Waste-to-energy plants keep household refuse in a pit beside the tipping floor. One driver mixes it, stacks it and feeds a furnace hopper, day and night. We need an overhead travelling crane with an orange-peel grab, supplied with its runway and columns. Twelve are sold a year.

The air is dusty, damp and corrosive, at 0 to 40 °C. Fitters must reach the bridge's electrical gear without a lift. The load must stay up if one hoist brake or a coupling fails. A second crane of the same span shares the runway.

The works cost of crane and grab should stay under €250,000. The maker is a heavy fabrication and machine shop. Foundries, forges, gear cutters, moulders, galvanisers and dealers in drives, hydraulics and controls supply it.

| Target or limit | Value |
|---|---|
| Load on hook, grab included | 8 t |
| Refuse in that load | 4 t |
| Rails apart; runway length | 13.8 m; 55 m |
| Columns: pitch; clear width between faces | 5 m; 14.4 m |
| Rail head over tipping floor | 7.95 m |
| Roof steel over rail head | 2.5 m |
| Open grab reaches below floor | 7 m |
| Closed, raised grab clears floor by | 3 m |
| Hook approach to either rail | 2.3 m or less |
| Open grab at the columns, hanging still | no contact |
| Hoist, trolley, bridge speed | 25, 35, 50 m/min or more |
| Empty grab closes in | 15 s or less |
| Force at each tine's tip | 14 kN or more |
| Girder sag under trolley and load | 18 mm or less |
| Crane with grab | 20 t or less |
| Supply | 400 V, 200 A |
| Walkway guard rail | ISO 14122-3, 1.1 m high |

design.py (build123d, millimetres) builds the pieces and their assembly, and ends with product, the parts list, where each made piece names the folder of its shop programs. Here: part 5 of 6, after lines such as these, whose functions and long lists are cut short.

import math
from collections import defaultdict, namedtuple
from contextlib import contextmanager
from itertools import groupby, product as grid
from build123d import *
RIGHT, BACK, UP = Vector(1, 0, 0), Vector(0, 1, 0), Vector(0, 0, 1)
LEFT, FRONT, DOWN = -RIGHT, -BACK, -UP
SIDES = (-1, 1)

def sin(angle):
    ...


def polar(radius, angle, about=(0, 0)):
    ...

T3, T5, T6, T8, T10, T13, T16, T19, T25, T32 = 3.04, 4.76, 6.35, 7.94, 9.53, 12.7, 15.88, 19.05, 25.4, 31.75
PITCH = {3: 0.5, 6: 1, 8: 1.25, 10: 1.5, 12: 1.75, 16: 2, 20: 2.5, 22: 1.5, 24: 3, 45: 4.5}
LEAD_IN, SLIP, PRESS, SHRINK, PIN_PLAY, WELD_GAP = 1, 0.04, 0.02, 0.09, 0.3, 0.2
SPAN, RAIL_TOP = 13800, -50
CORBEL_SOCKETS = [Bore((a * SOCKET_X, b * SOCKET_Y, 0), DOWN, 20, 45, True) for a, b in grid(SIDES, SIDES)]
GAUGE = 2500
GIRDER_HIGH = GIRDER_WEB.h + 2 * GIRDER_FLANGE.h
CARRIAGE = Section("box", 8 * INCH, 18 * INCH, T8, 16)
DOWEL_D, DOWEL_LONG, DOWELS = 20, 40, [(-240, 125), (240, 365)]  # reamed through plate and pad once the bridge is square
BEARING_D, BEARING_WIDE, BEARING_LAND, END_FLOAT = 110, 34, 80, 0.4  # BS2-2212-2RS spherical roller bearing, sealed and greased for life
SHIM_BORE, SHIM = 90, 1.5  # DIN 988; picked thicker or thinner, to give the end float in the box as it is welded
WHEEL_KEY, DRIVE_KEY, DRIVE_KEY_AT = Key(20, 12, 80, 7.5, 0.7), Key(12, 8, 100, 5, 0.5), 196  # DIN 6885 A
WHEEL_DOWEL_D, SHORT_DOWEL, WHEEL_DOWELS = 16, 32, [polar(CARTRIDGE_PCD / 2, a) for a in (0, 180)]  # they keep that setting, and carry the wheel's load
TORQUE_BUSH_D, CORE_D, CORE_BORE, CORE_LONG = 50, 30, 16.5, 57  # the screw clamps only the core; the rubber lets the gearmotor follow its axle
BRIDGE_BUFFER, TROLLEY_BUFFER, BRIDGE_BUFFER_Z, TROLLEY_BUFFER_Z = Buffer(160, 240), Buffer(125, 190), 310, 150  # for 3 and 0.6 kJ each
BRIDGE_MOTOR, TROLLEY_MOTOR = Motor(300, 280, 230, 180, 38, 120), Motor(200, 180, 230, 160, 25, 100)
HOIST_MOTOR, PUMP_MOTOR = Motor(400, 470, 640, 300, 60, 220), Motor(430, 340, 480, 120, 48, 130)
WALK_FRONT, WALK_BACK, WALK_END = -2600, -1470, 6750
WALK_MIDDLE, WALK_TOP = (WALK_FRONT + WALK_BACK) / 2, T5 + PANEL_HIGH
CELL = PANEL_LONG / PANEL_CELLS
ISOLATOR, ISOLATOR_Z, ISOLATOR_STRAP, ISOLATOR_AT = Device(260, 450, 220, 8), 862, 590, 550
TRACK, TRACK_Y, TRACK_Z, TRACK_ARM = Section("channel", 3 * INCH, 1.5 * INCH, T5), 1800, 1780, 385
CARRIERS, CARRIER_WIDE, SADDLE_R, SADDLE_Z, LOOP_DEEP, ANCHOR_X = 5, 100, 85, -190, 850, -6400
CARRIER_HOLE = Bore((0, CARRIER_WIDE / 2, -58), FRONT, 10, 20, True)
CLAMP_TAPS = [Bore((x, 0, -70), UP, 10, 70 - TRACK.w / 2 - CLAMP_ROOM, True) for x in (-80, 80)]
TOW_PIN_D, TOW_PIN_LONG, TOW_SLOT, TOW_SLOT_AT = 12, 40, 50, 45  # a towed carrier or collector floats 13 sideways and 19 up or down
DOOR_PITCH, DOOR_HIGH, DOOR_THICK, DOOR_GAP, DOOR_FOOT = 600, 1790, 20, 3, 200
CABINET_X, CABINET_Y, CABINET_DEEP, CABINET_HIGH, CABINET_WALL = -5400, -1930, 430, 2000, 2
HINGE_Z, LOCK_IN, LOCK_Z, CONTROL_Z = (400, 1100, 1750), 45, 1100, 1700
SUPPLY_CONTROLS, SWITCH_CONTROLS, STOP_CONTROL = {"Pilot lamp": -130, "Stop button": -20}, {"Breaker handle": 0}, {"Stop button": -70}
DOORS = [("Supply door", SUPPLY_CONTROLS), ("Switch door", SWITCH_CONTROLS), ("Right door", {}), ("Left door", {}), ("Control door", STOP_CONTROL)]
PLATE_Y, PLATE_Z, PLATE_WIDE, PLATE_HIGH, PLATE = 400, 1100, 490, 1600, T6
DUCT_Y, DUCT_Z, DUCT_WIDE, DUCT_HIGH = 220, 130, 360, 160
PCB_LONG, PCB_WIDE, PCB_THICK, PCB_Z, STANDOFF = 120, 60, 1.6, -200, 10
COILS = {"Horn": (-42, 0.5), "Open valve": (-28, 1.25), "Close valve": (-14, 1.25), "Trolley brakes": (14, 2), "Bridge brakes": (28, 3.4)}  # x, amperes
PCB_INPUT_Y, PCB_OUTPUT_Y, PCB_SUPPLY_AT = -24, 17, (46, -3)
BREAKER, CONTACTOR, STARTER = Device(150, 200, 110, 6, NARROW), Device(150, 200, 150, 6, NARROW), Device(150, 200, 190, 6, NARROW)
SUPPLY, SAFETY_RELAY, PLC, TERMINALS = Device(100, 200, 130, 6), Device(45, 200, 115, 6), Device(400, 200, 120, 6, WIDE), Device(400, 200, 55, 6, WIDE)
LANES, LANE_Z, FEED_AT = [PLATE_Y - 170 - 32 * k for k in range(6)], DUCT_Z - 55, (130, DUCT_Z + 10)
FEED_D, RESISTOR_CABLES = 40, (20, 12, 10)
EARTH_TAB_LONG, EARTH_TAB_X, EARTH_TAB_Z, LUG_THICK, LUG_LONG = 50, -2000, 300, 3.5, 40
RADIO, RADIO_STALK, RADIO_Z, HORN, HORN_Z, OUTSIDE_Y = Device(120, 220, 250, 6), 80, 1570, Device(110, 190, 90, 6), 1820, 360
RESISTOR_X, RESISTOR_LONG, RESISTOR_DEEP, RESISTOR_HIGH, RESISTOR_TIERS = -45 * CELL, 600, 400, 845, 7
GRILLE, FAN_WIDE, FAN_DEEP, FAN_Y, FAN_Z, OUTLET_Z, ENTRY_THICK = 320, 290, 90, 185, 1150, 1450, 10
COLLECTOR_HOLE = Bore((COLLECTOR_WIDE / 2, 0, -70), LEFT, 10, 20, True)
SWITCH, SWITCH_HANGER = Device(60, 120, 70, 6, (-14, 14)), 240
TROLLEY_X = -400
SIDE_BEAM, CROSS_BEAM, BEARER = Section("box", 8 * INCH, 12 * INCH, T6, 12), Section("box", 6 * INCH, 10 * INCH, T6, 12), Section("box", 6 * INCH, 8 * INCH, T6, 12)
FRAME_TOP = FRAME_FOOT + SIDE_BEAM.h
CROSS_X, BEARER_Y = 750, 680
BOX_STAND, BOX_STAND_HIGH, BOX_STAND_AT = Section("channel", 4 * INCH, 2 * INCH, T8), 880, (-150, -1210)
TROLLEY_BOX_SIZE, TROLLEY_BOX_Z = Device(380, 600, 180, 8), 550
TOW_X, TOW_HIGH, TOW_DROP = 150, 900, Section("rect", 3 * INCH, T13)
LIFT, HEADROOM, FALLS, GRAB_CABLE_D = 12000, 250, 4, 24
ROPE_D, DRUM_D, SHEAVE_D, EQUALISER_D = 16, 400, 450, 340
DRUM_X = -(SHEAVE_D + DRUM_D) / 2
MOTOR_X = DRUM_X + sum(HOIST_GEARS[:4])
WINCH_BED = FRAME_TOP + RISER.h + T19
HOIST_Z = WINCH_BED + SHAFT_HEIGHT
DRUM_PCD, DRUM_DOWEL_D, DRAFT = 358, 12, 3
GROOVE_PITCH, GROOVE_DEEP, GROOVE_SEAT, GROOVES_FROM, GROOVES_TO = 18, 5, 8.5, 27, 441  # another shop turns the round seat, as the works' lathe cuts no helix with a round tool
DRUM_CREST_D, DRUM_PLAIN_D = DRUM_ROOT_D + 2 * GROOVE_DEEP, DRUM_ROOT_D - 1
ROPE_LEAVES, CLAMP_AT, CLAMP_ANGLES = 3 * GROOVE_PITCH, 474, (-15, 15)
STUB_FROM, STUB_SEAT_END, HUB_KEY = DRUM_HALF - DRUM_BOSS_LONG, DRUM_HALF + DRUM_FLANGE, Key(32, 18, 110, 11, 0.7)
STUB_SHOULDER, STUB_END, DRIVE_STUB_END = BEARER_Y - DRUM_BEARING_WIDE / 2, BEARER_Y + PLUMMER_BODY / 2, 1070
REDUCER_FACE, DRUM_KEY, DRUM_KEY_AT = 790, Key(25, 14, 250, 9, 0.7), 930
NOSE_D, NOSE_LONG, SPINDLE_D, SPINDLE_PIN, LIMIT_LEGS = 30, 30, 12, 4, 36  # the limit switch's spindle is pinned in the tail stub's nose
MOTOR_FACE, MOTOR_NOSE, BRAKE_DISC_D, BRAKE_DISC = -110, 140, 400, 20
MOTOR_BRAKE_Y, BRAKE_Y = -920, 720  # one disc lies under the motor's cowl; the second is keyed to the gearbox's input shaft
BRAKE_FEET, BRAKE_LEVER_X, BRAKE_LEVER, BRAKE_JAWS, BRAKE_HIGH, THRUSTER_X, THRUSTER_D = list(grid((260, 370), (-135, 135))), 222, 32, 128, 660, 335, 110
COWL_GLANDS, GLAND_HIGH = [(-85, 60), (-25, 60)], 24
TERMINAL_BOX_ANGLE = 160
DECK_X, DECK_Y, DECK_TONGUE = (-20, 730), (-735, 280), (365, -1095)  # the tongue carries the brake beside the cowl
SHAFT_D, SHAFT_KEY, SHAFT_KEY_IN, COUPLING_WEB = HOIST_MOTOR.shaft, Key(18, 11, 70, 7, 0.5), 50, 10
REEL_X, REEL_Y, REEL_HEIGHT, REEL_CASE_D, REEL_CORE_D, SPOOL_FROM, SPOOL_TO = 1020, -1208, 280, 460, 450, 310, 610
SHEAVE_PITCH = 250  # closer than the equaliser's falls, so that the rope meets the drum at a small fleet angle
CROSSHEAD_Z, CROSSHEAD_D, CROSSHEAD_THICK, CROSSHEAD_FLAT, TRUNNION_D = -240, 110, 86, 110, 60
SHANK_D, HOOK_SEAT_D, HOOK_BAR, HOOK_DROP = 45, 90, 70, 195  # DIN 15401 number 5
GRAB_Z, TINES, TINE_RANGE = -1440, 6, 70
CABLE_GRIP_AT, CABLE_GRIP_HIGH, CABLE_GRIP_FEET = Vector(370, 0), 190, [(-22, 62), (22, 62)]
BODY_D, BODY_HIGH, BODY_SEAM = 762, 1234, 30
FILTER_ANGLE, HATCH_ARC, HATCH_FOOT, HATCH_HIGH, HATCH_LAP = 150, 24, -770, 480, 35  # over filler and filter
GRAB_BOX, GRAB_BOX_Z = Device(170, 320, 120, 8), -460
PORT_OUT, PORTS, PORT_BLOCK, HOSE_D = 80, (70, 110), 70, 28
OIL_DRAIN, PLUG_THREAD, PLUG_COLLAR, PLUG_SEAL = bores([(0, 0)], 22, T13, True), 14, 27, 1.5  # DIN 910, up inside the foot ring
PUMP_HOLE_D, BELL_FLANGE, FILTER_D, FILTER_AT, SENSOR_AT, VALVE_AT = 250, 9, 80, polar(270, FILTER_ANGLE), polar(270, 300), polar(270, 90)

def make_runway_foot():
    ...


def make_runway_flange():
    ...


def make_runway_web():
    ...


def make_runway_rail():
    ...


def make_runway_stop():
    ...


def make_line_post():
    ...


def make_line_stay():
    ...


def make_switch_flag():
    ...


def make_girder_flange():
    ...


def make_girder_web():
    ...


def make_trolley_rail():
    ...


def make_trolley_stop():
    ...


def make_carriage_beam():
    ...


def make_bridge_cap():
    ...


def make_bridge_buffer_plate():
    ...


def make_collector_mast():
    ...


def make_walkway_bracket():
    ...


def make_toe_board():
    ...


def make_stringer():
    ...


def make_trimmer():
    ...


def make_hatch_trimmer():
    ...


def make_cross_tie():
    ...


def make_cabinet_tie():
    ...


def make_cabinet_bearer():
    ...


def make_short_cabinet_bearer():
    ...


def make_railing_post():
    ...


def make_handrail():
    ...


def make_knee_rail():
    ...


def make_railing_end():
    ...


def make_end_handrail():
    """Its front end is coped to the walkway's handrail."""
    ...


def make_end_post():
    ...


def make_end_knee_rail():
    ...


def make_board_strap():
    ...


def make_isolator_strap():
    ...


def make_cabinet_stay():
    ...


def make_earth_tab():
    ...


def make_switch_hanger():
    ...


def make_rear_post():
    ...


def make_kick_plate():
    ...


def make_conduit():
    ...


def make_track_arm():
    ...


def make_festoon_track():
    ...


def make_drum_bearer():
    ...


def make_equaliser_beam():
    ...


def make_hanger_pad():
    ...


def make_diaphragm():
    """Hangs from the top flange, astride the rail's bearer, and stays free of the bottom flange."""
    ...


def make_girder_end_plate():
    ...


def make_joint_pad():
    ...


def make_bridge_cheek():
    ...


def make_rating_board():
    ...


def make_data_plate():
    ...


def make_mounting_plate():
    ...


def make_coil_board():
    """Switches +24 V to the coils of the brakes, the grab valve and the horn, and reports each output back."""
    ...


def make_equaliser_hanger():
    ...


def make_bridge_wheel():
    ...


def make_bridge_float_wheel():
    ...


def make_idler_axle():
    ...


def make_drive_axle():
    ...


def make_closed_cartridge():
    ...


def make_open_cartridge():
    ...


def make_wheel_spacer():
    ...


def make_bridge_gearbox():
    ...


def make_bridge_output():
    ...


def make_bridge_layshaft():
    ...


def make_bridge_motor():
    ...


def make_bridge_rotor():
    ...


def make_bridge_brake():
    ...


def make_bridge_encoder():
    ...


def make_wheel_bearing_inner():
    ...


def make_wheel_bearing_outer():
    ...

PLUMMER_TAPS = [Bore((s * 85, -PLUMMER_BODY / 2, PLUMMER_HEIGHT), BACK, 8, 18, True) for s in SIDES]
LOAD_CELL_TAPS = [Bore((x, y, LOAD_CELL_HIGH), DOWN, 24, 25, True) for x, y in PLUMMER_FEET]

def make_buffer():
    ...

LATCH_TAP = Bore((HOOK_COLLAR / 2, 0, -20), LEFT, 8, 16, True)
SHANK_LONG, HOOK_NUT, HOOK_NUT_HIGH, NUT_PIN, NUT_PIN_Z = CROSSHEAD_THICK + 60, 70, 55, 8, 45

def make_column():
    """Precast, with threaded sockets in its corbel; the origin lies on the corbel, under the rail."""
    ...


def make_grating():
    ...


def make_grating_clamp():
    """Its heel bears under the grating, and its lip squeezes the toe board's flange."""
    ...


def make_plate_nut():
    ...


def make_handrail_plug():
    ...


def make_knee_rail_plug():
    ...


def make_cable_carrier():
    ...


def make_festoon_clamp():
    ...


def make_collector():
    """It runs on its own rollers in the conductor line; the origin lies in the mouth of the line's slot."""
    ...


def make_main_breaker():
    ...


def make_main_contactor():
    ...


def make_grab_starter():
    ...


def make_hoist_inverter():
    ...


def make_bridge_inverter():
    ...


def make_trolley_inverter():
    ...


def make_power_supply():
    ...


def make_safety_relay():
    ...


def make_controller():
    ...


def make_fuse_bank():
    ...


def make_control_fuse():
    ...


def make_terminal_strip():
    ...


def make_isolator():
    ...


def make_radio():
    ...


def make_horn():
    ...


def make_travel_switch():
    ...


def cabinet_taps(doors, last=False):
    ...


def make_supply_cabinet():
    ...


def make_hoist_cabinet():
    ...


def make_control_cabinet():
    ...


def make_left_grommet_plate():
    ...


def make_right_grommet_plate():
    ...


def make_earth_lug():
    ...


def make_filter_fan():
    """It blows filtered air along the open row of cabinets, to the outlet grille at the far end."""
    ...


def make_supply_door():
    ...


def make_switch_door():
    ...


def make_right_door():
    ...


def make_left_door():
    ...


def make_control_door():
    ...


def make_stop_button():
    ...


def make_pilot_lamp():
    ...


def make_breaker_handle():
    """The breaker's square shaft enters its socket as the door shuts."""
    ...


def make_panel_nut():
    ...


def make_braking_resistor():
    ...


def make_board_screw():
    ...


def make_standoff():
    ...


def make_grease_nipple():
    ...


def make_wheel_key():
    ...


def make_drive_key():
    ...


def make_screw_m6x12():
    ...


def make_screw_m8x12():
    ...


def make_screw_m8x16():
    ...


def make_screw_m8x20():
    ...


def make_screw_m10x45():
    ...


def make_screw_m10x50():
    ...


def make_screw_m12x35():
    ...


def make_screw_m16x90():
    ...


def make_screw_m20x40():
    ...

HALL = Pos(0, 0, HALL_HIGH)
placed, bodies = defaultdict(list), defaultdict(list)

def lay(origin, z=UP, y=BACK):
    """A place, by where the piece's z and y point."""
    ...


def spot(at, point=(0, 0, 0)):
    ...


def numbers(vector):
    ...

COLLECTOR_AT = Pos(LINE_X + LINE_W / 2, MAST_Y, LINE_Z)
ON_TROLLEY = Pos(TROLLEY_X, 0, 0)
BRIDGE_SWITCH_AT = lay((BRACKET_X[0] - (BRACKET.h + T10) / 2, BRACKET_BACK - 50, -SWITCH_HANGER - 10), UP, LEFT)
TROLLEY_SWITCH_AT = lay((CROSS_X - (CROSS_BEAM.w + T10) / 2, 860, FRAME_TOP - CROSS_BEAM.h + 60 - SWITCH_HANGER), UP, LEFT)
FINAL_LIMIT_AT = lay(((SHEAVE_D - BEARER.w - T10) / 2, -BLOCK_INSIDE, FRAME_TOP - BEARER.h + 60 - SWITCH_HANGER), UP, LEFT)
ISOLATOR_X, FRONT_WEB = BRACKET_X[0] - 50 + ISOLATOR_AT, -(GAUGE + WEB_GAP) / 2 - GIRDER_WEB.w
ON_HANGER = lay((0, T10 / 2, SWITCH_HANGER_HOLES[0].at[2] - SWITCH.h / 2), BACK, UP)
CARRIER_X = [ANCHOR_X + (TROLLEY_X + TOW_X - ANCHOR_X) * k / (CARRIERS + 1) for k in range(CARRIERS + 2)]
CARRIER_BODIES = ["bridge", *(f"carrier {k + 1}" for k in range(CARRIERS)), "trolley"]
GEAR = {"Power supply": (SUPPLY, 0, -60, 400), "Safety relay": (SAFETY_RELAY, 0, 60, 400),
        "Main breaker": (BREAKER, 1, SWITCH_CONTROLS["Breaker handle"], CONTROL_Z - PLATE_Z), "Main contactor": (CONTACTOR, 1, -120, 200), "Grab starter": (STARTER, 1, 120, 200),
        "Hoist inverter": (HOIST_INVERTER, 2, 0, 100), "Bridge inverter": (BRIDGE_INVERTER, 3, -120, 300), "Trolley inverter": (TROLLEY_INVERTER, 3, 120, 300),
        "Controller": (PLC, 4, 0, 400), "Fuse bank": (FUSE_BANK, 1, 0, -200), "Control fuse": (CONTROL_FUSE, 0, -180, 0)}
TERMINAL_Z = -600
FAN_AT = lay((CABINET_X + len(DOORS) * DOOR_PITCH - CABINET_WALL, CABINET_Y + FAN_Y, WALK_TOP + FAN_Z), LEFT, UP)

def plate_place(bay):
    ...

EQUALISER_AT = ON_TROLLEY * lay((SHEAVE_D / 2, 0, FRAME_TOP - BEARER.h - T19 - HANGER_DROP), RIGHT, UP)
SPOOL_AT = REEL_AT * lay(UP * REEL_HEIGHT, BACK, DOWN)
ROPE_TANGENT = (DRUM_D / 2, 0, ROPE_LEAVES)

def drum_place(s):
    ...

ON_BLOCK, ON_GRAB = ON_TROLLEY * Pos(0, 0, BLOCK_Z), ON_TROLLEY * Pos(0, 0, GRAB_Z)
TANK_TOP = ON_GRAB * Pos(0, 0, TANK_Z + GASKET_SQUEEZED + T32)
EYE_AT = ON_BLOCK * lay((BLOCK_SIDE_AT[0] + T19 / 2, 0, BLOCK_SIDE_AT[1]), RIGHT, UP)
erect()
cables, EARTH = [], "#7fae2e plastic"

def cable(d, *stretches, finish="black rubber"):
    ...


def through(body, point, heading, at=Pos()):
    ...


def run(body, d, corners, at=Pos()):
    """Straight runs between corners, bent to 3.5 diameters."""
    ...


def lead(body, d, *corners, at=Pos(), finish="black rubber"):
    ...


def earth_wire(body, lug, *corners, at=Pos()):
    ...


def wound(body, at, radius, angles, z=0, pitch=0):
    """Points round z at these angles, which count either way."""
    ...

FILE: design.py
def reeve():
    """One rope: from a clamp over the drum, round a sheave, the equaliser and the other sheave, and back."""
    turns = (GROOVES_TO - ROPE_LEAVES) // GROOVE_PITCH
    cable(ROPE_D, wound("trolley", EQUALISER_AT, EQUALISER_D / 2, range(0, 181, 30)), finish="blackened steel")
    for s in SIDES:
        sheave_at, drum_at = ON_BLOCK * lay(BACK * (s * SHEAVE_PITCH / 2), FRONT, UP), drum_place(s)
        cable(ROPE_D, through("trolley", (s * EQUALISER_D / 2, 0), FRONT, EQUALISER_AT), wound("grab", sheave_at, SHEAVE_D / 2, range(0, -181, -30)),
              through("trolley", ROPE_TANGENT, FRONT * s, drum_at), wound("drum", drum_at, DRUM_D / 2, range(0, -s * 360 * turns, -s * 45), ROPE_LEAVES, GROOVE_PITCH)[1:],
              wound("drum", drum_at, DRUM_D / 2, range(0, -s * 315, -s * 45), ROPE_LEAVES + turns * GROOVE_PITCH, GROOVE_PITCH),
              wound("drum", drum_at, (DRUM_PLAIN_D + ROPE_D) / 2, range(s * 30, -s * 60, -s * 30), CLAMP_AT - 20), finish="blackened steel")


def on_plate(bay, x, z, out):
    return spot(plate_place(bay), (x, z, PLATE + out))


def wire_cabinets():
    """Wires leave a device sideways, and change bays through the duct; each has its own distance from the plates."""
    gear = GEAR | {f"Terminals {bay}": (TERMINALS, bay, 0, TERMINAL_Z) for bay in range(len(DOORS))}
    duct, channel = DUCT_Z + 55 - PLATE_Z, 275

    def to_duct(name, s, rise, out):
        size, bay, x, z = gear[name]
        return [on_plate(bay, x + s * size.w / 2, z + rise, out), on_plate(bay, s * channel, z + rise, out), on_plate(bay, s * channel, duct, out)]

    for d, cores, *ends in (
        (16, (55, 75, 95), ("Main breaker", -1, -40), ("Main contactor", -1, 50)),
        (16, (82, 100, 118), ("Main contactor", -1, -30), ("Fuse bank", -1, 50)),
        (12, (64, 78, 92), ("Fuse bank", -1, -40), ("Hoist inverter", -1, 300)),
        (10, [50], ("Fuse bank", -1, -40), ("Bridge inverter", -1, 120)),
        (8, [35], ("Fuse bank", -1, -40), ("Trolley inverter", 1, 120)),
        (12, [115], ("Fuse bank", 1, -40), ("Grab starter", 1, 40)),
        (6, [22], ("Main breaker", -1, -60), ("Control fuse", -1, -40)),
        (6, [22], ("Control fuse", -1, 40), ("Power supply", -1, 40)),
        (6, [85], ("Power supply", -1, -40), ("Controller", -1, 40)),
        (6, [60], ("Power supply", -1, -40), ("Safety relay", 1, 40)),
        (6, [108], ("Safety relay", 1, -40), ("Main contactor", -1, -60)),
        (6, [13], ("Safety relay", 1, -60), ("Terminals 4", -1, 0)),  # the coil board's supply
        (5, [6], ("Safety relay", 1, -20), ("Terminals 4", -1, -40)),  # final limit
        (5, [71], ("Safety relay", 1, 60), ("Controller", -1, -60)),
        (8, [35], ("Controller", 1, -40), ("Terminals 4", 1, 0)),
        (5, [100], ("Controller", -1, 0), ("Hoist inverter", 1, 200)),
        (5, [106], ("Controller", -1, 0), ("Bridge inverter", -1, 0)),
        (5, [112], ("Controller", -1, 0), ("Trolley inverter", 1, 0)),
        (5, [58], ("Controller", -1, -30), ("Grab starter", 1, 0)),  # pump and reel on
        (5, [150], ("Hoist inverter", -1, 200), ("Grab starter", 1, 0)),  # brake lifted
        (10, (16, 28, 40), ("Hoist inverter", 1, -300), ("Terminals 2", 1, 0)),
        (10, [25], ("Bridge inverter", -1, -120), ("Terminals 3", -1, 0)),
        (8, [22], ("Trolley inverter", 1, -120), ("Terminals 1", 1, -50)),
        (12, [35], ("Grab starter", 1, -40), ("Terminals 1", 1, 0)),
        (9, (18, 40), ("Hoist inverter", -1, -300), ("Terminals 2", -1, 0)),  # the three brake choppers
        (10, [12], ("Bridge inverter", -1, -150), ("Terminals 3", -1, 40)),
        (8, [10], ("Trolley inverter", 1, -150), ("Terminals 3", 1, 0)),
    ):
        for out in cores:
            first, last = (to_duct(*end, out) for end in ends)
            keep = 2 if first[2] == last[2] else 3
            lead("bridge", d, *first[:keep], *last[:keep][::-1])
    lead("bridge", 12, to_duct("Terminals 3", 1, 60, 46)[0], to_duct("Terminals 4", -1, 60, 46)[0])  # the bridge's brakes and encoders
    plugs = [(PCB_SUPPLY_AT, "Terminals 4")] + [((x, y), device) for x, _ in COILS.values() for y, device in ((PCB_INPUT_Y, "Controller"), (PCB_OUTPUT_Y, "Terminals 4"))]
    for (x, y), device in plugs:
        size, bay, _, z = gear[device]
        lead("bridge", 5, on_plate(bay, -x, PCB_Z - y, STANDOFF + PCB_THICK + (7 if device == "Controller" else 10)), on_plate(bay, -x, PCB_Z - y, 48), on_plate(bay, -x, z - math.copysign(size.h / 2 - 18, z), 48))

    def on_door(bay, x):
        return through("bridge", on_plate(bay, x, CONTROL_Z - PLATE_Z, PLATE_Y - PLATE - 15), FRONT)

    size, _, x, z = GEAR["Safety relay"]
    for k, place_x in enumerate(SUPPLY_CONTROLS.values()):
        by_hinge = on_plate(0, -220, z - 100 - 20 * k, PLATE_Y - 60)
        cable(5, through("bridge", on_plate(0, x + 10, z - 20 * k, size.depth), FRONT), through("bridge", by_hinge, UP), on_door(0, place_x))
    corners = [*to_duct("Safety relay", 1, 20, 44), *(on_plate(4, 230, *at) for at in ((duct, 44), (z - 130, 44), (z - 130, PLATE_Y - 60), (z, PLATE_Y - 60)))]
    cable(5, run("bridge", 5, corners), on_door(4, STOP_CONTROL["Stop button"]))
    out = PLATE_Y - PLATE - OUTSIDE_Y
    lead("bridge", 6, *(on_plate(4, wide / 2, RADIO_Z - PLATE_Z, out) for wide in (PLC.w, DOOR_PITCH)))
    for end, high, shift in ((("Safety relay", 1, 0), RADIO_Z, -6), (("Terminals 4", 1, 50), HORN_Z, 7)):
        start = to_duct(*end, out + shift)
        start = [*start, on_plate(4, channel, duct, out + shift)] if high == RADIO_Z else start[:2]
        lead("bridge", 5, *start, *(on_plate(4, across, high - PLATE_Z, out + shift) for across in (channel, DOOR_PITCH / 2)))
    for bay, hand in enumerate((-1, -1, 1, -1, 1)):  # the doors' earth straps, on the hinge side
        cable(6, through("bridge", on_plate(bay, hand * 225, -740, 0), FRONT), through("bridge", on_plate(bay, hand * 225, -660, PLATE_Y - PLATE + DOOR_THICK - CABINET_WALL), FRONT), finish=EARTH)
    fan = spot(FAN_AT, (0, FAN_WIDE / 2, FAN_DEEP / 2))
    start = on_plate(4, PLC.w / 2, GEAR["Controller"][3] - 60, 90)
    lead("bridge", 5, start, (fan.X, start.Y, start.Z), (fan.X, fan.Y, start.Z), fan)


def from_terminals(bay, x, lane):
    """The first corners of a cable that leaves by the duct, and its y and z there."""
    start = on_plate(bay, x, TERMINAL_Z, TERMINALS.depth)
    y, z = CABINET_Y + LANES[lane], WALK_TOP + LANE_Z
    return [start, (start.X, y, start.Z), (start.X, y, z)], y, z


def wire_bridge():
    left, box_y, floor = -SPAN / 2, WALK_FRONT + T10 + ISOLATOR.depth / 2, WALK_TOP + 25
    shoe, top = spot(COLLECTOR_AT, (0, -120, -60)), CARRIAGE.h + FEED_D / 2 + 2
    corners = [shoe, shoe + FRONT * 200, (left, -1100, top), (left, -2250, top), (left + 250, box_y, 750), (ISOLATOR_X - ISOLATOR.w / 2, box_y, 750)]
    cable(FEED_D, through("bridge", shoe, FRONT), run("bridge", FEED_D, corners)[1:])
    inlet, duct_y, duct_z = on_plate(1, -50, 560, BREAKER.depth), CABINET_Y + FEED_AT[0], WALK_TOP + FEED_AT[1]
    lead("bridge", FEED_D, (ISOLATOR_X, box_y, ISOLATOR_Z - ISOLATOR.h / 2 + 18), (ISOLATOR_X, box_y, floor), (ISOLATOR_X, duct_y - 450, floor), (ISOLATOR_X, duct_y - 200, duct_z),
         (ISOLATOR_X, duct_y, duct_z), (inlet.X, duct_y, duct_z), (inlet.X, duct_y, inlet.Z), inlet)
    for motor, x, lane in zip(placed["Bridge motor"], (-100, 100), (4, 5)):
        first, y, z = from_terminals(3, x, lane)
        box = spot(motor, (0, BRIDGE_MOTOR.body / 2 + 32, BRIDGE_MOTOR.length / 2)) + DOWN * (BRIDGE_MOTOR.box / 2)
        behind = [(-2300, y, z), (-2100, WALK_BACK - 20, z), (box.X, WALK_BACK - 20, z)]
        lead("bridge", 16, *first, *behind * (x > 0), (box.X, box.Y, z), box)
    for lane, (d, bay, x) in enumerate(zip(RESISTOR_CABLES, (2, 3, 3), (120, -40, 40))):
        first, y, z = from_terminals(bay, x, lane)
        lead("bridge", d, *first[:2], first[2][:2] + (z + 60,), (RESISTOR_X - RESISTOR_LONG / 2, y, z + 60))
    first, y, z = from_terminals(4, 100, 3)
    earth_wire("bridge", 0, *first, (-2300, y, z), (-2300, y, EARTH_TAB_Z))
    first, y, z = from_terminals(4, 0, 3)
    switch = spot(BRIDGE_SWITCH_AT * ON_HANGER, (0, 0, SWITCH.depth / 2)) + FRONT * (SWITCH.w / 2)
    cell = ((switch.X - 60) // CELL + 0.5) * CELL
    lead("bridge", 8, *first, (cell, y, z), (cell, y, switch.Z), switch + FRONT * 200, switch)


def hang_festoon():
    """Hoist, auxiliary and control cables: over the girders' left ends, along the loops and down the tow arm."""
    saddle = TRACK_Z + SADDLE_Z
    for lane, (d, bay, x) in enumerate(((28, 2, -100), (24, 1, 100), (18, 4, -100))):
        first, y, z = from_terminals(bay, x, lane)
        shift, radius = 32 * (lane - 1), SADDLE_R + d / 2
        cross, track, over, deck = -6750 + shift, TRACK_Y + shift, GIRDER_HIGH + 25, FRAME_TOP + 15
        points = run("bridge", d, [*first, (cross, y, z), (cross, y, over), (cross, track, over), (cross, track, over + 150)])
        for k, (at, body) in enumerate(zip(CARRIER_X, CARRIER_BODIES)):
            if k:
                points += through(body, (at - radius - 15, track, saddle - LOOP_DEEP), (0.2, 0, 1))
            points += wound(body, lay((at, track, saddle), FRONT, UP), radius, range(180, -1, -45))
            if k <= CARRIERS:
                points += through(body, (at + radius + 15, track, saddle - LOOP_DEEP), (0.2, 0, -1))
        low, behind, arm, beam, entry = saddle - 200 + shift, TRACK_Y + 280 - shift, FRAME_TOP + TOW_HIGH + 30 - shift, GAUGE / 2 - 85 + shift, -1085 - shift
        corners = [(TOW_X + radius, y, z) for y, z in ((track, saddle - 20), (track, low), (behind, low), (behind, arm), (beam, arm), (beam, deck))]
        corners += [(-CROSS_X - 15 - shift, beam, deck), (-CROSS_X - 15 - shift, entry, deck), (BOX_FACE - 60, entry, deck), (BOX_FACE - 60, entry, BOX_FOOT)]
        cable(d, points, run("trolley", d, corners, ON_TROLLEY))


BOX_BACK, BOX_FACE, BOX_SIDE = BOX_STAND_AT[0], BOX_STAND_AT[0] + TROLLEY_BOX_SIZE.depth, BOX_STAND_AT[1] + TROLLEY_BOX_SIZE.w / 2
BOX_FOOT = FRAME_TOP + TROLLEY_BOX_Z - TROLLEY_BOX_SIZE.h / 2 + 18


def wire_trolley():
    def branch(d, *corners):
        lead("trolley", d, *corners, at=ON_TROLLEY)

    cowl, reel_z, cell_z = MOTOR_FACE - HOIST_MOTOR.length - HOIST_MOTOR.cowl, SPOOL_AT.position.Z, WINCH_BED + 58
    low, beside, thruster_x, (gland_x, gland_z, _) = FRAME_TOP + 14, DECK_X[1] + 12, MOTOR_X + THRUSTER_X, polar(290, TERMINAL_BOX_ANGLE, (MOTOR_X, HOIST_Z))
    branch(28, (gland_x, BOX_SIDE, gland_z), (gland_x, MOTOR_FACE - 448, gland_z))  # hoist motor
    for (x, z), y in zip(COWL_GLANDS, (-1130, -1145)):  # its thermistors and its encoder
        branch(8, (15, y, BOX_FOOT), (15, y, WINCH_BED), (MOTOR_X + x, y, WINCH_BED), (MOTOR_X + x, y, HOIST_Z + z), (MOTOR_X + x, cowl - GLAND_HIGH, HOIST_Z + z))
    branch(12, (0, -1200, BOX_FOOT), (0, -1200, low), (thruster_x, -1200, low), (thruster_x, -1200, HOIST_Z), (thruster_x, MOTOR_BRAKE_Y - THRUSTER_D / 2, HOIST_Z))  # thrusters
    branch(12, (0, -1170, BOX_FOOT), (0, -1170, low), (beside, -1170, low), (beside, BRAKE_Y, low), (beside, BRAKE_Y, HOIST_Z), (thruster_x + THRUSTER_D / 2, BRAKE_Y, HOIST_Z))
    branch(24, (0, -1230, BOX_FOOT), (0, -1230, low), (640, -1230, low), (640, -1230, reel_z), (REEL_X - REEL_CASE_D / 2, -1230, reel_z))  # slip rings and reel motor
    branch(8, (BOX_BACK, -1040, HOIST_Z), (DRUM_X, -1040, HOIST_Z), (DRUM_X, -STUB_END - 170, HOIST_Z))  # hoist limit
    for s, motor in zip(SIDES, placed["Trolley motor"]):
        box = spot(motor, (0, TROLLEY_MOTOR.body / 2 + 25, TROLLEY_MOTOR.length / 2)) + RIGHT * (TROLLEY_MOTOR.box / 2 - TROLLEY_X)
        y, x, lane = -1110 + 15 * s, -880 + 15 * s, -125 + 10 * s
        branch(14, (BOX_BACK, y, 1460), (-260, y, 1460), (-500, y, box.Z), (x, y, box.Z), (x, box.Y, box.Z), box)
        branch(6, (lane, -1030, BOX_FOOT), (lane, -1030, cell_z), (lane, s * BEARER_Y, cell_z), (DRUM_X + 140, s * BEARER_Y, cell_z))  # load cell
    switch, final = (spot(at * ON_HANGER, (0, 0, 15)) + FRONT * (SWITCH.w / 2) for at in (TROLLEY_SWITCH_AT, FINAL_LIMIT_AT))
    under = FRAME_TOP - BEARER.h - 5
    branch(8, (15, -1030, BOX_FOOT), (15, -1030, under), (switch.X, -700, under), (switch.X, switch.Y - 200, under), switch + FRONT * 200, switch)
    branch(8, (0, -1030, BOX_FOOT), (0, -1030, under), (final.X, -700, under), (final.X, final.Y - 200, under), final + FRONT * 200, final)
    earth_wire("trolley", 1, (0, BOX_SIDE, HOIST_Z), (0, BOX_SIDE + 80, HOIST_Z), (0, BOX_SIDE + 80, WINCH_BED + 6), at=ON_TROLLEY)


def wire_grab():
    green, radius, box_top = "#3f7563 rubber", (REEL_CORE_D + GRAB_CABLE_D) / 2, GRAB_BOX_Z + GRAB_BOX.h / 2 - 18
    leaves, eye = polar(radius, 25) + UP * (SPOOL_TO - 24), spot(EYE_AT, UP * 42)
    slant, pitch, turns = eye + UP * 150 - spot(SPOOL_AT, leaves), GRAB_CABLE_D + 1, round(LIFT / (2 * math.pi * radius)) + 2
    slack = [CABLE_GRIP_AT + UP * (CABLE_GRIP_HIGH + 30), CABLE_GRIP_AT + UP * 35, (570, -200, 35), (480, -380, 50), (200, -330, 35)]
    cable(GRAB_CABLE_D, wound("reel", SPOOL_AT, radius, range(25 - 360 * turns, 25, 45), leaves.Z - turns * pitch, pitch),
          through("trolley", spot(SPOOL_AT, leaves), slant), through("grab", eye + UP * 150 - slant * 0.1, slant), through("grab", eye, DOWN),
          run("grab", GRAB_CABLE_D, [*slack, (50, -560, 35), (50, -560, -130), (50, -450, -230), (50, -450, box_top)], ON_GRAB), finish=green)
    wall, tank = -BODY_D / 2, TANK_TOP.position.Z - GRAB_Z
    lead("grab", 20, (0, wall, -474), (0, -(PUMP_MOTOR.body + PUMP_MOTOR.box) / 2, -474), at=ON_GRAB)
    earth_wire("grab", 2, (-18, wall, -474), (-18, -330, -474), (-18, -330, tank + 6), at=ON_GRAB)
    lead("grab", 6, (0, wall, -445), (0, -290, -445), SENSOR_AT + UP * -445, SENSOR_AT + UP * (tank + 70), at=ON_GRAB)
    for s in SIDES:
        lead("grab", 6, (s * 14, wall, -445), (s * 14, -330, -445), (s * 220, -240, -445), (s * 352, 40, -445), (s * 280, 215, -520), (s * 190, VALVE_AT.Y, tank + 152), (s * 110, VALVE_AT.Y, tank + 152), at=ON_GRAB)
    lead("grab", HOSE_D, (0, 90, tank - 260), VALVE_AT + UP * (tank - 260), VALVE_AT + UP * tank, at=ON_GRAB)  # pump to valve
    inlet, elbow = (polar(out, FILTER_ANGLE - 90, FILTER_AT) + UP * (tank + 70) for out in (46, (VALVE_AT - FILTER_AT).Y / sin(FILTER_ANGLE - 90)))
    lead("grab", HOSE_D, (-75, VALVE_AT.Y, tank + 70), elbow, inlet, at=ON_GRAB)  # valve to filter

    def port(k, line, s, out=0):
        return spot(placed["Cylinder barrel"][k % TINES], (PORT_OUT, -s * (PORT_BLOCK / 2 + out), PORTS[line]))

    def hose(first, last, *corners):
        points = run("grab", HOSE_D, corners)
        points[0][0], points[-1][0] = first, last
        cable(HOSE_D, points)

    for line, s in enumerate((1, -1)):  # the closing and the opening line run from cylinder to cylinder
        for k in range(2, TINES + 1):
            hose(f"barrel {k % TINES + 1}", f"barrel {(k + 1) % TINES + 1}", port(k, line, 1), port(k, line, 1, 140), port(k + 1, line, -1, 140), port(k + 1, line, -1))
        feed = [spot(ON_GRAB, (s * 55, y, z)) for y, z in ((VALVE_AT.Y + 42, tank + 120), (VALVE_AT.Y + 42, -420), (540, -380))]
        hose("grab", f"barrel {line + 2}", *feed, port(1 + line, line, s, 160), port(1 + line, line, s))


reeve()
wire_cabinets()
wire_bridge()
hang_festoon()
wire_trolley()
wire_grab()

# ======== Parts list

S235, S355, C45, ALLOY, IRON = "mild steel S235", "structural steel S355", "steel C45", "alloy steel 42CrMo4", "ductile iron"
GREY, LIGHT_GREY, YELLOW, BLUE, WHITE = "#606366 paint", "#b4b4b0 paint", "#e2b400 paint", "#3f8fc6 paint", "white paint"
DARK_GREY, REEL_BLUE, BARE, BLACKENED = "#4c5054 paint", "#1c4a86 paint", "steel", "blackened steel"
MADE = {
    "Runway foot": (S355, BLUE),
    "Runway flange": (S355, BLUE),
    "Runway web": (S355, BLUE),
    "Runway rail": (S355, BARE),
    "Runway stop": (S355, BLUE),
    "Line post": (S235, BLUE),
    "Line stay": (S235, BLUE),
    "Switch flag": (S235, GREY),
    "Girder flange": (S355, GREY),
    "Girder web": (S355, GREY),
    "Trolley rail": (S355, BARE),
    "Trolley stop": (S355, GREY),
    "Carriage beam": (S355, GREY),
    "Bridge cap": (S355, GREY),
    "Bridge buffer plate": (S355, GREY),
    "Collector mast": (S235, GREY),
    "Walkway bracket": (S235, YELLOW),
    "Toe board": (S235, YELLOW),
    "Stringer": (S235, YELLOW),
    "Trimmer": (S235, YELLOW),
    "Hatch trimmer": (S235, YELLOW),
    "Cross tie": (S235, YELLOW),
    "Cabinet tie": (S235, YELLOW),
    "Cabinet bearer": (S235, YELLOW),
    "Short cabinet bearer": (S235, YELLOW),
    "Railing post": (S235, YELLOW),
    "Handrail": (S235, YELLOW),
    "Knee rail": (S235, YELLOW),
    "Railing end": (S235, YELLOW),
    "End handrail": (S235, YELLOW),
    "End post": (S235, YELLOW),
    "End knee rail": (S235, YELLOW),
    "Board strap": (S235, YELLOW),
    "Isolator strap": (S235, YELLOW),
    "Cabinet stay": (S235, GREY),
    "Earth tab": (S235, BARE),
    "Switch hanger": (S235, GREY),
    "Rear post": (S235, YELLOW),
    "Kick plate": (S235, YELLOW),
    "Conduit": (S235, YELLOW),
    "Track arm": (S235, YELLOW),
    "Festoon track": (S235, YELLOW),
    "Side beam": (S355, GREY),
    "Trolley cap": (S355, GREY),
    "Trolley buffer plate": (S355, GREY),
    "Cross beam": (S355, GREY),
    "Drum bearer": (S355, GREY),
    "Equaliser beam": (S355, GREY),
    "Hanger pad": (S355, GREY),
    "Guard beam": (S235, GREY),
    "Guard leg": (S235, GREY),
    "Rope guard": (S235, GREY),
    "Machine pad": (S355, GREY),
    "Torque bar": (S355, GREY),
    "End tie": (S235, GREY),
    "Fence post": (S235, GREY),
    "Fence rail": (S235, GREY),
    "Tray hanger": (S235, GREY),
    "Box stand": (S235, GREY),
    "Tow post": (S235, GREY),
    "Tow arm": (S235, GREY),
    "Tow drop": (S235, GREY),
    "Block side": (S355, YELLOW),
    "Keeper": (S355, BLACKENED),
    "Cylinder guard": (S235, YELLOW),
    "Arm back": (S355, YELLOW),
    "Arm belly": (S355, YELLOW),
    "Guard post": (S235, GREY),
    "Diaphragm": (S355, GREY),
    "Girder end plate": (S355, GREY),
    "Joint pad": (S355, GREY),
    "Bridge cheek": (S355, GREY),
    "Trolley cheek": (S355, GREY),
    "Rating board": ("aluminium 5052-H32", WHITE),
    "Data plate": ("aluminium 5052-H32", "aluminium"),
    "Mounting plate": (S235, LIGHT_GREY),
    "Coil board": ("FR4", "green plastic"),
    "Deck": (S355, GREY),
    "Service tray": (S235, GREY),
    "Shaft guard": (S235, GREY),
    "Equaliser hanger": (S355, GREY),
    "Lifting lug": (S355, YELLOW),
    "Bridge wheel": (ALLOY, BARE),
    "Bridge float wheel": (ALLOY, BARE),
    "Trolley wheel": (ALLOY, BARE),
    "Trolley float wheel": (ALLOY, BARE),
    "Idler axle": (ALLOY, BARE),
    "Drive axle": (ALLOY, BARE),
    "Closed cartridge": (S355, GREY),
    "Open cartridge": (S355, GREY),
    "Wheel spacer": (S355, BARE),
    "Rope drum": (S355, GREY),
    "Drum hub": (IRON, GREY),
    "Tail stub": (ALLOY, BARE),
    "Drive stub": (ALLOY, BARE),
    "Drive shaft": (C45, BLACKENED),
    "Sheave": (ALLOY, BARE),
    "Equaliser": (ALLOY, BARE),
    "Block cheek": (S355, YELLOW),
    "Block axle": (ALLOY, BARE),
    "Axle cap": (S355, YELLOW),
    "Sheave cover": (S235, YELLOW),
    "Cover skirt": (S235, YELLOW),
    "Cover hood": (S235, YELLOW),
    "Crosshead": (ALLOY, BLACKENED),
    "Grab tube": (S355, YELLOW),
    "Grab lid": (S355, YELLOW),
    "Lid flange": (S355, YELLOW),
    "Tank floor": (S355, YELLOW),
    "Foot ring": (S355, YELLOW),
    "Tank ring": (S355, YELLOW),
    "Tank gasket": ("rubber NBR", "black rubber"),
    "Tank lid": (S355, YELLOW),
    "Rib": (S355, YELLOW),
    "Pivot boss": (S355, YELLOW),
    "Pivot pin": (ALLOY, BARE),
    "Anchor pin": (ALLOY, BARE),
    "Lever pin": (ALLOY, BARE),
    "Eye pin": (ALLOY, BARE),
    "Tine shell": (S355, YELLOW),
    "Tine spine": (S355, YELLOW),
    "Tine tip": ("wear steel 450 HB", BARE),
    "Tine gusset": (S355, YELLOW),
    "Arm side": (S355, YELLOW),
    "Arm keeper side": (S355, YELLOW),
    "Tine hub": (S355, YELLOW),
    "Runway packer": (S235, BLUE),
    "Runway stiffener": (S355, BLUE),
    "Runway flag": (S235, BLUE),
    "Plate washer": (S355, BLUE),
    "Rail bearer": (S355, GREY),
    "Girder gusset": (S355, GREY),
    "Shear ledge": (S355, GREY),
    "Collector fork": (S235, GREY),
    "Floor tie": (S235, YELLOW),
    "Rear railing end": (S235, YELLOW),
    "Return rail": (S235, GREY),
    "Torque sleeve": (S355, BLACKENED),
    "Bearing spacer": (S235, BARE),
    "Block plate": ("aluminium 5052-H32", WHITE),
    "Filter hatch": (S235, YELLOW),
    "Grab plate": ("aluminium 5052-H32", "aluminium"),
    "Girder end web": (S355, GREY),
    "Long riser": (S355, GREY),
    "Short riser": (S355, GREY),
    "Pad riser": (S355, GREY),
}
pieces = {name: {"folder": name.lower().replace(" ", "_"), "material": material, "finish": finish} for name, (material, finish) in MADE.items()}


def tapped(holes):
    return [{"male": False, "d": h.d, "pitch": PITCH[h.d], "from": numbers(Vector(h.at)), "to": numbers(Vector(h.at) + h.along * h.depth)} for h in holes]


def thread(male, d, start, end):
    return [{"male": male, "d": d, "pitch": PITCH[d], "from": [0, 0, start], "to": [0, 0, end]}]


def buy(title, *parts, material="steel"):
    """A unit as sold; each part is (piece, kilograms, finish) and, if it has any, its threads."""
    for name, kilograms, finish, *threads in parts:
        pieces[name] = {"bought": title, "material": material, "finish": finish, "grams": 1000 * kilograms} | ({"threads": threads[0]} if threads else {})


ZINC, BLACK, GREY_PLASTIC, RED = "zinc steel", "black plastic", "grey plastic", "red plastic"
buy("shaft-mounted helical gearbox 16:1 with 400 V 4 kW motor of 960 rpm, 24 V 40 N m spring brake and encoder", ("Bridge gearbox", 45, DARK_GREY), ("Bridge output", 19, BARE),
    ("Bridge layshaft", 17, BARE), ("Bridge motor", 38, DARK_GREY), ("Bridge rotor", 17, BARE), ("Bridge brake", 8, BLACKENED), ("Bridge encoder", 0.4, BLACK))
buy("shaft-mounted helical gearbox 28:1 with 400 V 1.5 kW motor, 24 V 10 N m spring brake and encoder", ("Trolley gearbox", 16, DARK_GREY), ("Trolley output", 7, BARE),
    ("Trolley layshaft", 4, BARE), ("Trolley motor", 13, DARK_GREY), ("Trolley rotor", 6, BARE), ("Trolley brake", 4, BLACKENED), ("Trolley encoder", 0.4, BLACK))
buy("shaft-mounted helical gearbox 31.5:1, 16 kN m, hollow shaft 90", ("Hoist gearbox", 290, DARK_GREY), ("Hoist output", 210, BARE), ("Hoist layshaft", 140, BARE), ("Hoist input", 17, BARE))
buy("IEC foot motor 225 M, 400 V 45 kW, 1480 rpm, with brake disc 400 x 20 and encoder", ("Hoist motor", 265, GREY), ("Hoist rotor", 125, BARE), ("Hoist encoder", 1, BLACK))
buy("rubber buffer for a torque arm, 100 x 32 x 20, 70 Shore A", ("Torque rubber", 0.17, "black rubber"), material="rubber")
for part, material in ((("Torque bush", 0.07, "black rubber"), "rubber"), (("Bush core", 0.22, ZINC), "steel")):
    buy(f"bonded rubber-metal bush for a torque arm, {CORE_BORE} x {TORQUE_BUSH_D} x {CORE_LONG}, 55 Shore A", part, material=material)
buy("flexible coupling, bores 60, with brake disc 400 x 20", ("Brake coupling", 39, BARE))
buy("flexible coupling, bores 60", ("Shaft coupling", 22, BLACKENED))
buy("spring-applied thruster disc brake 800 N m, 400 V 250 W", ("Hoist brake", 95, GREY))
buy("motor-driven cable reel with slip rings, 400 V 750 W", ("Cable reel", 170, REEL_BLUE), ("Reel spool", 75, GREY))
buy("motor-pump unit: IEC 180 M, 400 V 18.5 kW, power-regulated piston pump 90 l/min 200 bar, bell housing with gasket", ("Pump motor", 115, DARK_GREY), ("Pump rotor", 52, BARE), ("Pump", 40, BLACKENED))
buy("hydraulic valve block: 4/3 solenoid valve 24 V 30 W, relief and load-holding valves, O-ring base", ("Valve block", 15, BLACKENED))
buy("return filter with filler, breather and flange seal", ("Return filter", 3, "aluminium"), material="aluminium")
buy("oil level and temperature sensor 24 V, M20", ("Oil sensor", 0.5, BARE, thread(True, 20, 0, -14)))
buy("hydraulic cylinder 100/63 x 400, cushioned, eye ends for 50 mm pins, 250 bar", ("Cylinder barrel", 32, YELLOW), ("Cylinder rod", 23, "chrome"))
buy("sealed spherical roller bearing BS2-2212-2RS, 60 x 110 x 34", ("Wheel bearing outer", 0.55, BARE), ("Wheel bearing inner", 0.8, BARE), material="bearing steel 100Cr6")
buy(f"shim ring DIN 988 {SHIM_BORE} x {BEARING_D} x {SHIM}", ("Bearing shim", 0.036, BARE))
buy("sealed sheave roller bearing SL04 5014 PP, 70 x 110 x 54", ("Sheave bearing outer", 0.8, BARE), ("Sheave bearing inner", 1, BARE), material="bearing steel 100Cr6")
buy("snap ring WRE 110", ("Snap ring", 0.035, BLACKENED), material="spring steel")
pieces["Snap ring"]["flexible"] = True
buy("flanged bronze bush 70 x 80 x 70, flange 95 x 7.5", ("Pivot bush", 0.86, "bronze"), material="phosphor bronze")
buy("plummer block SNL 520 with seals and spherical roller bearing, shaft 100", ("Plummer block", 20, DARK_GREY, tapped(PLUMMER_TAPS)), ("Drum bearing", 5, BARE))
buy("load cell weigh module 5 t, 10 V", ("Load cell", 24, ZINC, tapped(LOAD_CELL_TAPS)))
buy("geared rotary limit switch 24 V, four cams", ("Hoist limit", 2, GREY_PLASTIC), ("Limit spindle", 0.08, BARE))
buy("weight-operated final limit switch 24 V, two positive-break contacts", ("Final limit", 0.6, GREY_PLASTIC), ("Limit weight", 4.2, YELLOW))
buy("cross-lever limit switch 24 V with detents: slow and stop each way", ("Travel switch", 0.5, GREY_PLASTIC), ("Switch cross", 0.3, ZINC))
for name, size, kilograms in (("Buffer", TROLLEY_BUFFER, 1.7), ("Bridge buffer", BRIDGE_BUFFER, 3.3)):
    buy(f"cellular polyurethane crane buffer {size.d} x {size.long}, M16 stud", (name, kilograms, "black rubber", thread(True, 16, 0, -25)), material="rubber")
buy("rope clamp plate for 16 mm rope", ("Rope clamp", 0.25, ZINC))
buy("forged shank hook DIN 15401 number 5, class V, square collar, shank cross-drilled", ("Hook", 16, BLACKENED, thread(True, SHANK_D, SHANK_LONG, CROSSHEAD_THICK - 10) + tapped([LATCH_TAP])))
buy("hook nut M45, cross-drilled with its hook", ("Hook nut", 1.2, BLACKENED, thread(False, SHANK_D, 0, HOOK_NUT_HIGH)))
buy("sprung safety latch for hook number 5, with its pivot", ("Latch mount", 0.09, BLACKENED), ("Hook latch", 0.26, BLACKENED))
buy(f"slotted spring pin ISO 8752 {NUT_PIN} x {HOOK_NUT}", ("Nut pin", 0.017, BLACKENED), material="spring steel")
buy(f"slotted spring pin ISO 8752 {SPINDLE_PIN} x {NOSE_D}", ("Spindle pin", 0.002, BLACKENED), material="spring steel")
buy(f"shoulder screw ISO 7379 {TOW_PIN_D} x {TOW_PIN_LONG}, M10", ("Tow pin", 0.058, BLACKENED, thread(True, 10, 0, -16)))
buy("screw plug DIN 910 M22 x 1.5", ("Drain plug", 0.078, ZINC, thread(True, 22, 0, -PLUG_THREAD)))
buy("copper sealing ring DIN 7603 A 22 x 27 x 1.5", ("Plug seal", 0.003, "copper"), material="copper")
buy("forged eye link 36 x 120 for a 70 mm pin, grade 8", ("Eye link", 13, BLACKENED))
buy("car tyre 165/70 R13", ("Tyre", 6, "black rubber"), material="rubber")
buy("bell-mouthed cable guide for a 24 mm cable, M20 stud", ("Cable eye", 1.8, ZINC, thread(True, 20, 0, -25)))
buy("strain relief clamp for a 24 mm reeling cable", ("Cable grip", 3.4, ZINC))
buy("precast concrete column 400 x 400 with corbel and M20 sockets", ("Column", 3140, "#c9c5bd paint", tapped(CORBEL_SOCKETS)), material="concrete")
buy("galvanised floor grating 1440 x 1114 x 30", ("Grating", 42, ZINC))
for hand in ("Left", "Right"):
    buy(f"galvanised floor grating 1714 x 1114 x 30, notched {hand.lower()}, with toe plate", (f"{hand} end grating", 55, ZINC))
buy("galvanised floor grating 886 x 497 x 30", ("Tray grating", 12, ZINC))
buy("grating clamp M10", ("Grating clamp", 0.25, ZINC, thread(False, 10, -T5, -15)))
buy("plate nut M10, 50 x 26 x 12", ("Plate nut", 0.12, ZINC, thread(False, 10, 0, -12)))
buy("crimp lug 16 mm2 for M8", ("Earth lug", 0.03, "copper"), material="copper")
buy("tube plug for 33.7 x 2.6", ("Handrail plug", 0.006, "yellow plastic"), material="LDPE")
buy("tube plug for 21.3 x 2", ("Knee rail plug", 0.003, "yellow plastic"), material="LDPE")
buy("festoon cable trolley with buffers, for a 76 mm I-beam", ("Cable carrier", 6, ZINC, tapped([CARRIER_HOLE])))
buy("festoon end clamp for a 76 mm I-beam", ("Festoon clamp", 5, ZINC, tapped(CLAMP_TAPS)))
buy("enclosed conductor line, four poles, 400 V 200 A, 5 m", ("Conductor line", 18, "#4f7f5a plastic"), material="PVC")
buy("current collector trolley, four poles, 400 V 200 A", ("Collector", 4, BLACK, tapped([COLLECTOR_HOLE])), material="PA6")
buy("steel enclosure 600 x 2000 x 430 with plinth, door, outlet filter and cable entry", ("Supply cabinet", 58, LIGHT_GREY, tapped(cabinet_taps(1))),
    ("Supply door", 18, LIGHT_GREY), ("Left grommet plate", 0.9, "black rubber"))
buy("steel enclosure 1200 x 2000 x 430 with plinth and doors", ("Hoist cabinet", 98, LIGHT_GREY, tapped(cabinet_taps(2))),
    ("Switch door", 18, LIGHT_GREY), ("Right door", 18, LIGHT_GREY))

buy("steel enclosure 1200 x 2000 x 430 with plinth, doors, cable entry and filter fan 24 V 72 W", ("Control cabinet", 100, LIGHT_GREY, tapped(cabinet_taps(2, True))),
    ("Left door", 18, LIGHT_GREY), ("Control door", 18, LIGHT_GREY), ("Filter fan", 3, BLACK), ("Right grommet plate", 0.9, "black rubber"))
buy("emergency stop button, two channels, 24 V", ("Stop button", 0.06, RED, thread(True, 22, 0, -14)), material="PA6")
buy("pilot lamp 24 V 0.5 W", ("Pilot lamp", 0.03, "white plastic", thread(True, 22, 0, -14)), material="PA6")
buy("door-coupling rotary handle for the breaker", ("Breaker handle", 0.12, RED), ("Handle bezel", 0.08, RED, thread(True, 22, 0, -14)), material="PA6")
buy("panel nut M22 x 1.5", ("Panel nut", 0.01, ZINC, thread(False, 22, 0, 6)))
buy("braking resistor bank, 12, 50 and 150 ohm", ("Braking resistor", 75, ZINC))
buy("enclosed switch disconnector 400 V 200 A with cable glands", ("Isolator", 12, LIGHT_GREY))
buy("terminal box 380 x 560 x 180 with cable glands", ("Trolley box", 16, GREY))
buy("terminal box 170 x 280 x 120 with keyed 63 A plug", ("Grab box", 5, YELLOW))
for name, title, kilograms, finish in (
    ("Main breaker", "moulded-case circuit breaker 400 V 160 A", 2.5, BLACK),
    ("Main contactor", "contactor 400 V 185 A, coil 24 V", 4, GREY_PLASTIC),
    ("Fuse bank", "three-pole fuse holders 400 V: 125, 50, 32, 16 and 6 A", 5, GREY_PLASTIC),
    ("Control fuse", "three-pole fuse holder 400 V 4 A", 0.3, GREY_PLASTIC),
    ("Grab starter", "soft starter 400 V 45 A with contactors for thruster and reel", 4, GREY_PLASTIC),
    ("Hoist inverter", "frequency inverter 400 V 55 kW 110 A with brake chopper", 45, BLACK),
    ("Bridge inverter", "frequency inverter 400 V 11 kW 24 A with brake chopper", 9, BLACK),
    ("Trolley inverter", "frequency inverter 400 V 4 kW 10 A with brake chopper", 5, BLACK),
    ("Power supply", "power supply 400 V to 24 V 20 A", 1.6, GREY_PLASTIC),
    ("Safety relay", "safety relay 24 V, two channels", 0.4, "yellow plastic"),
    ("Controller", "PLC 24 V with encoder, weighing and digital modules", 2.5, GREY_PLASTIC),
    ("Terminal strip", "terminal strip, 24 ways, with keyed plugs", 1.5, GREY_PLASTIC),
    ("Radio", "radio remote receiver 24 V 10 W", 2, "#d8431f plastic"),
    ("Horn", "horn 24 V 12 W", 0.8, BLACK),
):
    buy(title, (name, kilograms, finish), material="PC V0")
buy("male-female hexagon standoff M3 x 10 + 6, 5.5 across flats, brass", ("Standoff", 0.002, "brass", thread(True, 3, -0.75, -6) + thread(False, 3, STANDOFF, STANDOFF - 6)), material="brass")
buy("grease nipple M6, DIN 71412 A, straight", ("Grease nipple", 0.003, ZINC, thread(True, 6, 0, -5.5)))
for name, key in (("Wheel key", WHEEL_KEY), ("Drive key", DRIVE_KEY), ("Drum key", DRUM_KEY), ("Hub key", HUB_KEY), ("Shaft key", SHAFT_KEY)):
    buy(f"parallel key DIN6885 A {key.w} x {key.h} x {key.length}, steel C45", (name, round(math.prod(key[:3]) * 7.5e-6, 3), BARE), material=C45)
# Screws are grade 8.8, and 10.9 at the girder joints; all have a locking patch to DIN 267-28
pieces |= {name: {"bought": name.replace("Screw", "ISO4017")} for name in placed if name.startswith("Screw")}
pieces |= {"Board screw": {"bought": "ISO7045 M3x6"}, "Post nut": {"bought": "ISO4032 M10"}, "Torque nut": {"bought": "ISO4032 M16"}, "Washer M8": {"bought": "ISO7089 M8"}}
for name, d, length in (("Dowel", DOWEL_D, DOWEL_LONG), ("Wheel dowel", WHEEL_DOWEL_D, SHORT_DOWEL), ("Drum dowel", DRUM_DOWEL_D, SHORT_DOWEL)):
    pieces[name] = {"bought": f"ISO2338 {d}x{length}"}

extents = {}


def copies(piece, shape):
    box = shape.bounding_box()
    for k, at in enumerate(placed[piece]):
        corners = [tuple(spot(at, corner)) for corner in grid(*zip(box.min, box.max))]
        extents[f"{piece}-{k + 1}"] = [(min(values), max(values)) for values in zip(*corners)]
    return [HALL * at * shape for at in placed[piece]]


def meet(a, b):
    """A member is welded to those lengths of its neighbour that it reaches."""
    shared = sorted(min(high, top) - max(low, foot) for (low, high), (foot, top) in zip(extents[a], extents[b]))
    return shared[0] > -WELD_GAP and shared[1] > WELD_GAP


def tines(angle):
    return {f"tine {k + 1}": angle for k in range(TINES)}


if __name__ == "__main__":
    assembly = Compound(children=[
        *copies("Column", make_column()),  # Column
        *copies("Runway foot", make_runway_foot()),  # Runway foot
        *copies("Runway web", make_runway_web()),  # Runway web
        *copies("Runway flange", make_runway_flange()),  # Runway flange
        *copies("Runway rail", make_runway_rail()),  # Runway rail
        *copies("Runway stop", make_runway_stop()),  # Runway stop
        *copies("Line post", make_line_post()),  # Line post
        *copies("Line stay", make_line_stay()),  # Line stay
        *copies("Switch flag", make_switch_flag()),  # Switch flag
        *copies("Girder flange", make_girder_flange()),  # Girder flange
        *copies("Girder web", make_girder_web()),  # Girder web
        *copies("Diaphragm", make_diaphragm()),  # Diaphragm
        *copies("Trolley rail", make_trolley_rail()),  # Trolley rail
        *copies("Girder end plate", make_girder_end_plate()),  # Girder end plate
        *copies("Trolley stop", make_trolley_stop()),  # Trolley stop
        *copies("Walkway bracket", make_walkway_bracket()),  # Walkway bracket
        *copies("Toe board", make_toe_board()),  # Toe board
        *copies("Stringer", make_stringer()),  # Stringer
        *copies("Trimmer", make_trimmer()),  # Trimmer
        *copies("Hatch trimmer", make_hatch_trimmer()),  # Hatch trimmer
        *copies("Cross tie", make_cross_tie()),  # Cross tie
        *copies("Cabinet tie", make_cabinet_tie()),  # Cabinet tie
        *copies("Cabinet bearer", make_cabinet_bearer()),  # Cabinet bearer
        *copies("Short cabinet bearer", make_short_cabinet_bearer()),  # Short cabinet bearer
        *copies("Railing post", make_railing_post()),  # Railing post
        *copies("Handrail", make_handrail()),  # Handrail
        *copies("Knee rail", make_knee_rail()),  # Knee rail
        *copies("Railing end", make_railing_end()),  # Railing end
        *copies("End handrail", make_end_handrail()),  # End handrail
        *copies("End post", make_end_post()),  # End post
        *copies("End knee rail", make_end_knee_rail()),  # End knee rail
        *copies("Isolator strap", make_isolator_strap()),  # Isolator strap
        *copies("Switch hanger", make_switch_hanger()),  # Switch hanger
        *copies("Cabinet stay", make_cabinet_stay()),  # Cabinet stay
        *copies("Earth tab", make_earth_tab()),  # Earth tab
        *copies("Earth lug", make_earth_lug()),  # Earth lug
        *copies("Screw M8x12", make_screw_m8x12()),  # Screw M8x12
        *copies("Data plate", make_data_plate()),  # Data plate
        *copies("Board strap", make_board_strap()),  # Board strap
        *copies("Rating board", make_rating_board()),  # Rating board
        *copies("Handrail plug", make_handrail_plug()),  # Handrail plug
        *copies("Knee rail plug", make_knee_rail_plug()),  # Knee rail plug
        *copies("Travel switch", make_travel_switch()),  # Travel switch
        *copies("Screw M6x12", make_screw_m6x12()),  # Screw M6x12
        *copies("Grating", make_grating()),  # Grating
        *copies("Grating clamp", make_grating_clamp()),  # Grating clamp
        *copies("Screw M10x45", make_screw_m10x45()),  # Screw M10x45
        *copies("Isolator", make_isolator()),  # Isolator
        *copies("Carriage beam", make_carriage_beam()),  # Carriage beam
        *copies("Bridge cheek", make_bridge_cheek()),  # Bridge cheek
        *copies("Bridge cap", make_bridge_cap()),  # Bridge cap
        *copies("Bridge buffer plate", make_bridge_buffer_plate()),  # Bridge buffer plate
        *copies("Joint pad", make_joint_pad()),  # Joint pad
        *copies("Collector mast", make_collector_mast()),  # Collector mast
        *copies("Collector", make_collector()),  # Collector
        *copies("Bridge wheel", make_bridge_wheel()),  # Bridge wheel
        *copies("Bridge float wheel", make_bridge_float_wheel()),  # Bridge float wheel
        *copies("Buffer", make_buffer()),  # Buffer
        *copies("Drive axle", make_drive_axle()),  # Drive axle
        *copies("Wheel key", make_wheel_key()),  # Wheel key
        *copies("Wheel spacer", make_wheel_spacer()),  # Wheel spacer
        *copies("Wheel bearing outer", make_wheel_bearing_outer()),  # Wheel bearing outer
        *copies("Wheel bearing inner", make_wheel_bearing_inner()),  # Wheel bearing inner
        *copies("Closed cartridge", make_closed_cartridge()),  # Closed cartridge
        *copies("Grease nipple", make_grease_nipple()),  # Grease nipple
        *copies("Screw M12x35", make_screw_m12x35()),  # Screw M12x35
        *copies("Open cartridge", make_open_cartridge()),  # Open cartridge
        *copies("Bridge gearbox", make_bridge_gearbox()),  # Bridge gearbox
        *copies("Drive key", make_drive_key()),  # Drive key
        *copies("Bridge output", make_bridge_output()),  # Bridge output
        *copies("Bridge layshaft", make_bridge_layshaft()),  # Bridge layshaft
        *copies("Bridge rotor", make_bridge_rotor()),  # Bridge rotor
        *copies("Bridge motor", make_bridge_motor()),  # Bridge motor
        *copies("Bridge brake", make_bridge_brake()),  # Bridge brake
        *copies("Bridge encoder", make_bridge_encoder()),  # Bridge encoder
        *copies("Screw M16x90", make_screw_m16x90()),  # Screw M16x90
        *copies("Idler axle", make_idler_axle()),  # Idler axle
        *copies("Rear post", make_rear_post()),  # Rear post
        *copies("Kick plate", make_kick_plate()),  # Kick plate
        *copies("Conduit", make_conduit()),  # Conduit
        *copies("Track arm", make_track_arm()),  # Track arm
        *copies("Festoon track", make_festoon_track()),  # Festoon track
        *copies("Cable carrier", make_cable_carrier()),  # Cable carrier
        *copies("Festoon clamp", make_festoon_clamp()),  # Festoon clamp
        *copies("Screw M20x40", make_screw_m20x40()),  # Screw M20x40
        *copies("Supply cabinet", make_supply_cabinet()),  # Supply cabinet
        *copies("Mounting plate", make_mounting_plate()),  # Mounting plate
        *copies("Power supply", make_power_supply()),  # Power supply
        *copies("Safety relay", make_safety_relay()),  # Safety relay
        *copies("Control fuse", make_control_fuse()),  # Control fuse
        *copies("Terminal strip", make_terminal_strip()),  # Terminal strip
        *copies("Screw M8x16", make_screw_m8x16()),  # Screw M8x16
        *copies("Left grommet plate", make_left_grommet_plate()),  # Left grommet plate
        *copies("Supply door", make_supply_door()),  # Supply door
        *copies("Pilot lamp", make_pilot_lamp()),  # Pilot lamp
        *copies("Panel nut", make_panel_nut()),  # Panel nut
        *copies("Stop button", make_stop_button()),  # Stop button
        *copies("Plate nut", make_plate_nut()),  # Plate nut
        *copies("Screw M10x50", make_screw_m10x50()),  # Screw M10x50
        *copies("Hoist cabinet", make_hoist_cabinet()),  # Hoist cabinet
        *copies("Main breaker", make_main_breaker()),  # Main breaker
        *copies("Main contactor", make_main_contactor()),  # Main contactor
        *copies("Grab starter", make_grab_starter()),  # Grab starter
        *copies("Fuse bank", make_fuse_bank()),  # Fuse bank
        *copies("Hoist inverter", make_hoist_inverter()),  # Hoist inverter
        *copies("Switch door", make_switch_door()),  # Switch door
        *copies("Breaker handle", make_breaker_handle()),  # Breaker handle
        *copies("Right door", make_right_door()),  # Right door
        *copies("Control cabinet", make_control_cabinet()),  # Control cabinet
        *copies("Bridge inverter", make_bridge_inverter()),  # Bridge inverter
        *copies("Trolley inverter", make_trolley_inverter()),  # Trolley inverter
        *copies("Controller", make_controller()),  # Controller
        *copies("Standoff", make_standoff()),  # Standoff
        *copies("Coil board", make_coil_board()),  # Coil board
        *copies("Board screw", make_board_screw()),  # Board screw
        *copies("Right grommet plate", make_right_grommet_plate()),  # Right grommet plate
        *copies("Filter fan", make_filter_fan()),  # Filter fan
        *copies("Left door", make_left_door()),  # Left door
        *copies("Control door", make_control_door()),  # Control door
        *copies("Screw M8x20", make_screw_m8x20()),  # Screw M8x20
        *copies("Radio", make_radio()),  # Radio
        *copies("Horn", make_horn()),  # Horn
        *copies("Braking resistor", make_braking_resistor()),  # Braking resistor
        *copies("Equaliser beam", make_equaliser_beam()),  # Equaliser beam
        *copies("Hanger pad", make_hanger_pad()),  # Hanger pad
        *copies("Equaliser hanger", make_equaliser_hanger()),  # Equaliser hanger
        *copies("Drum bearer", make_drum_bearer()),  # Drum bearer
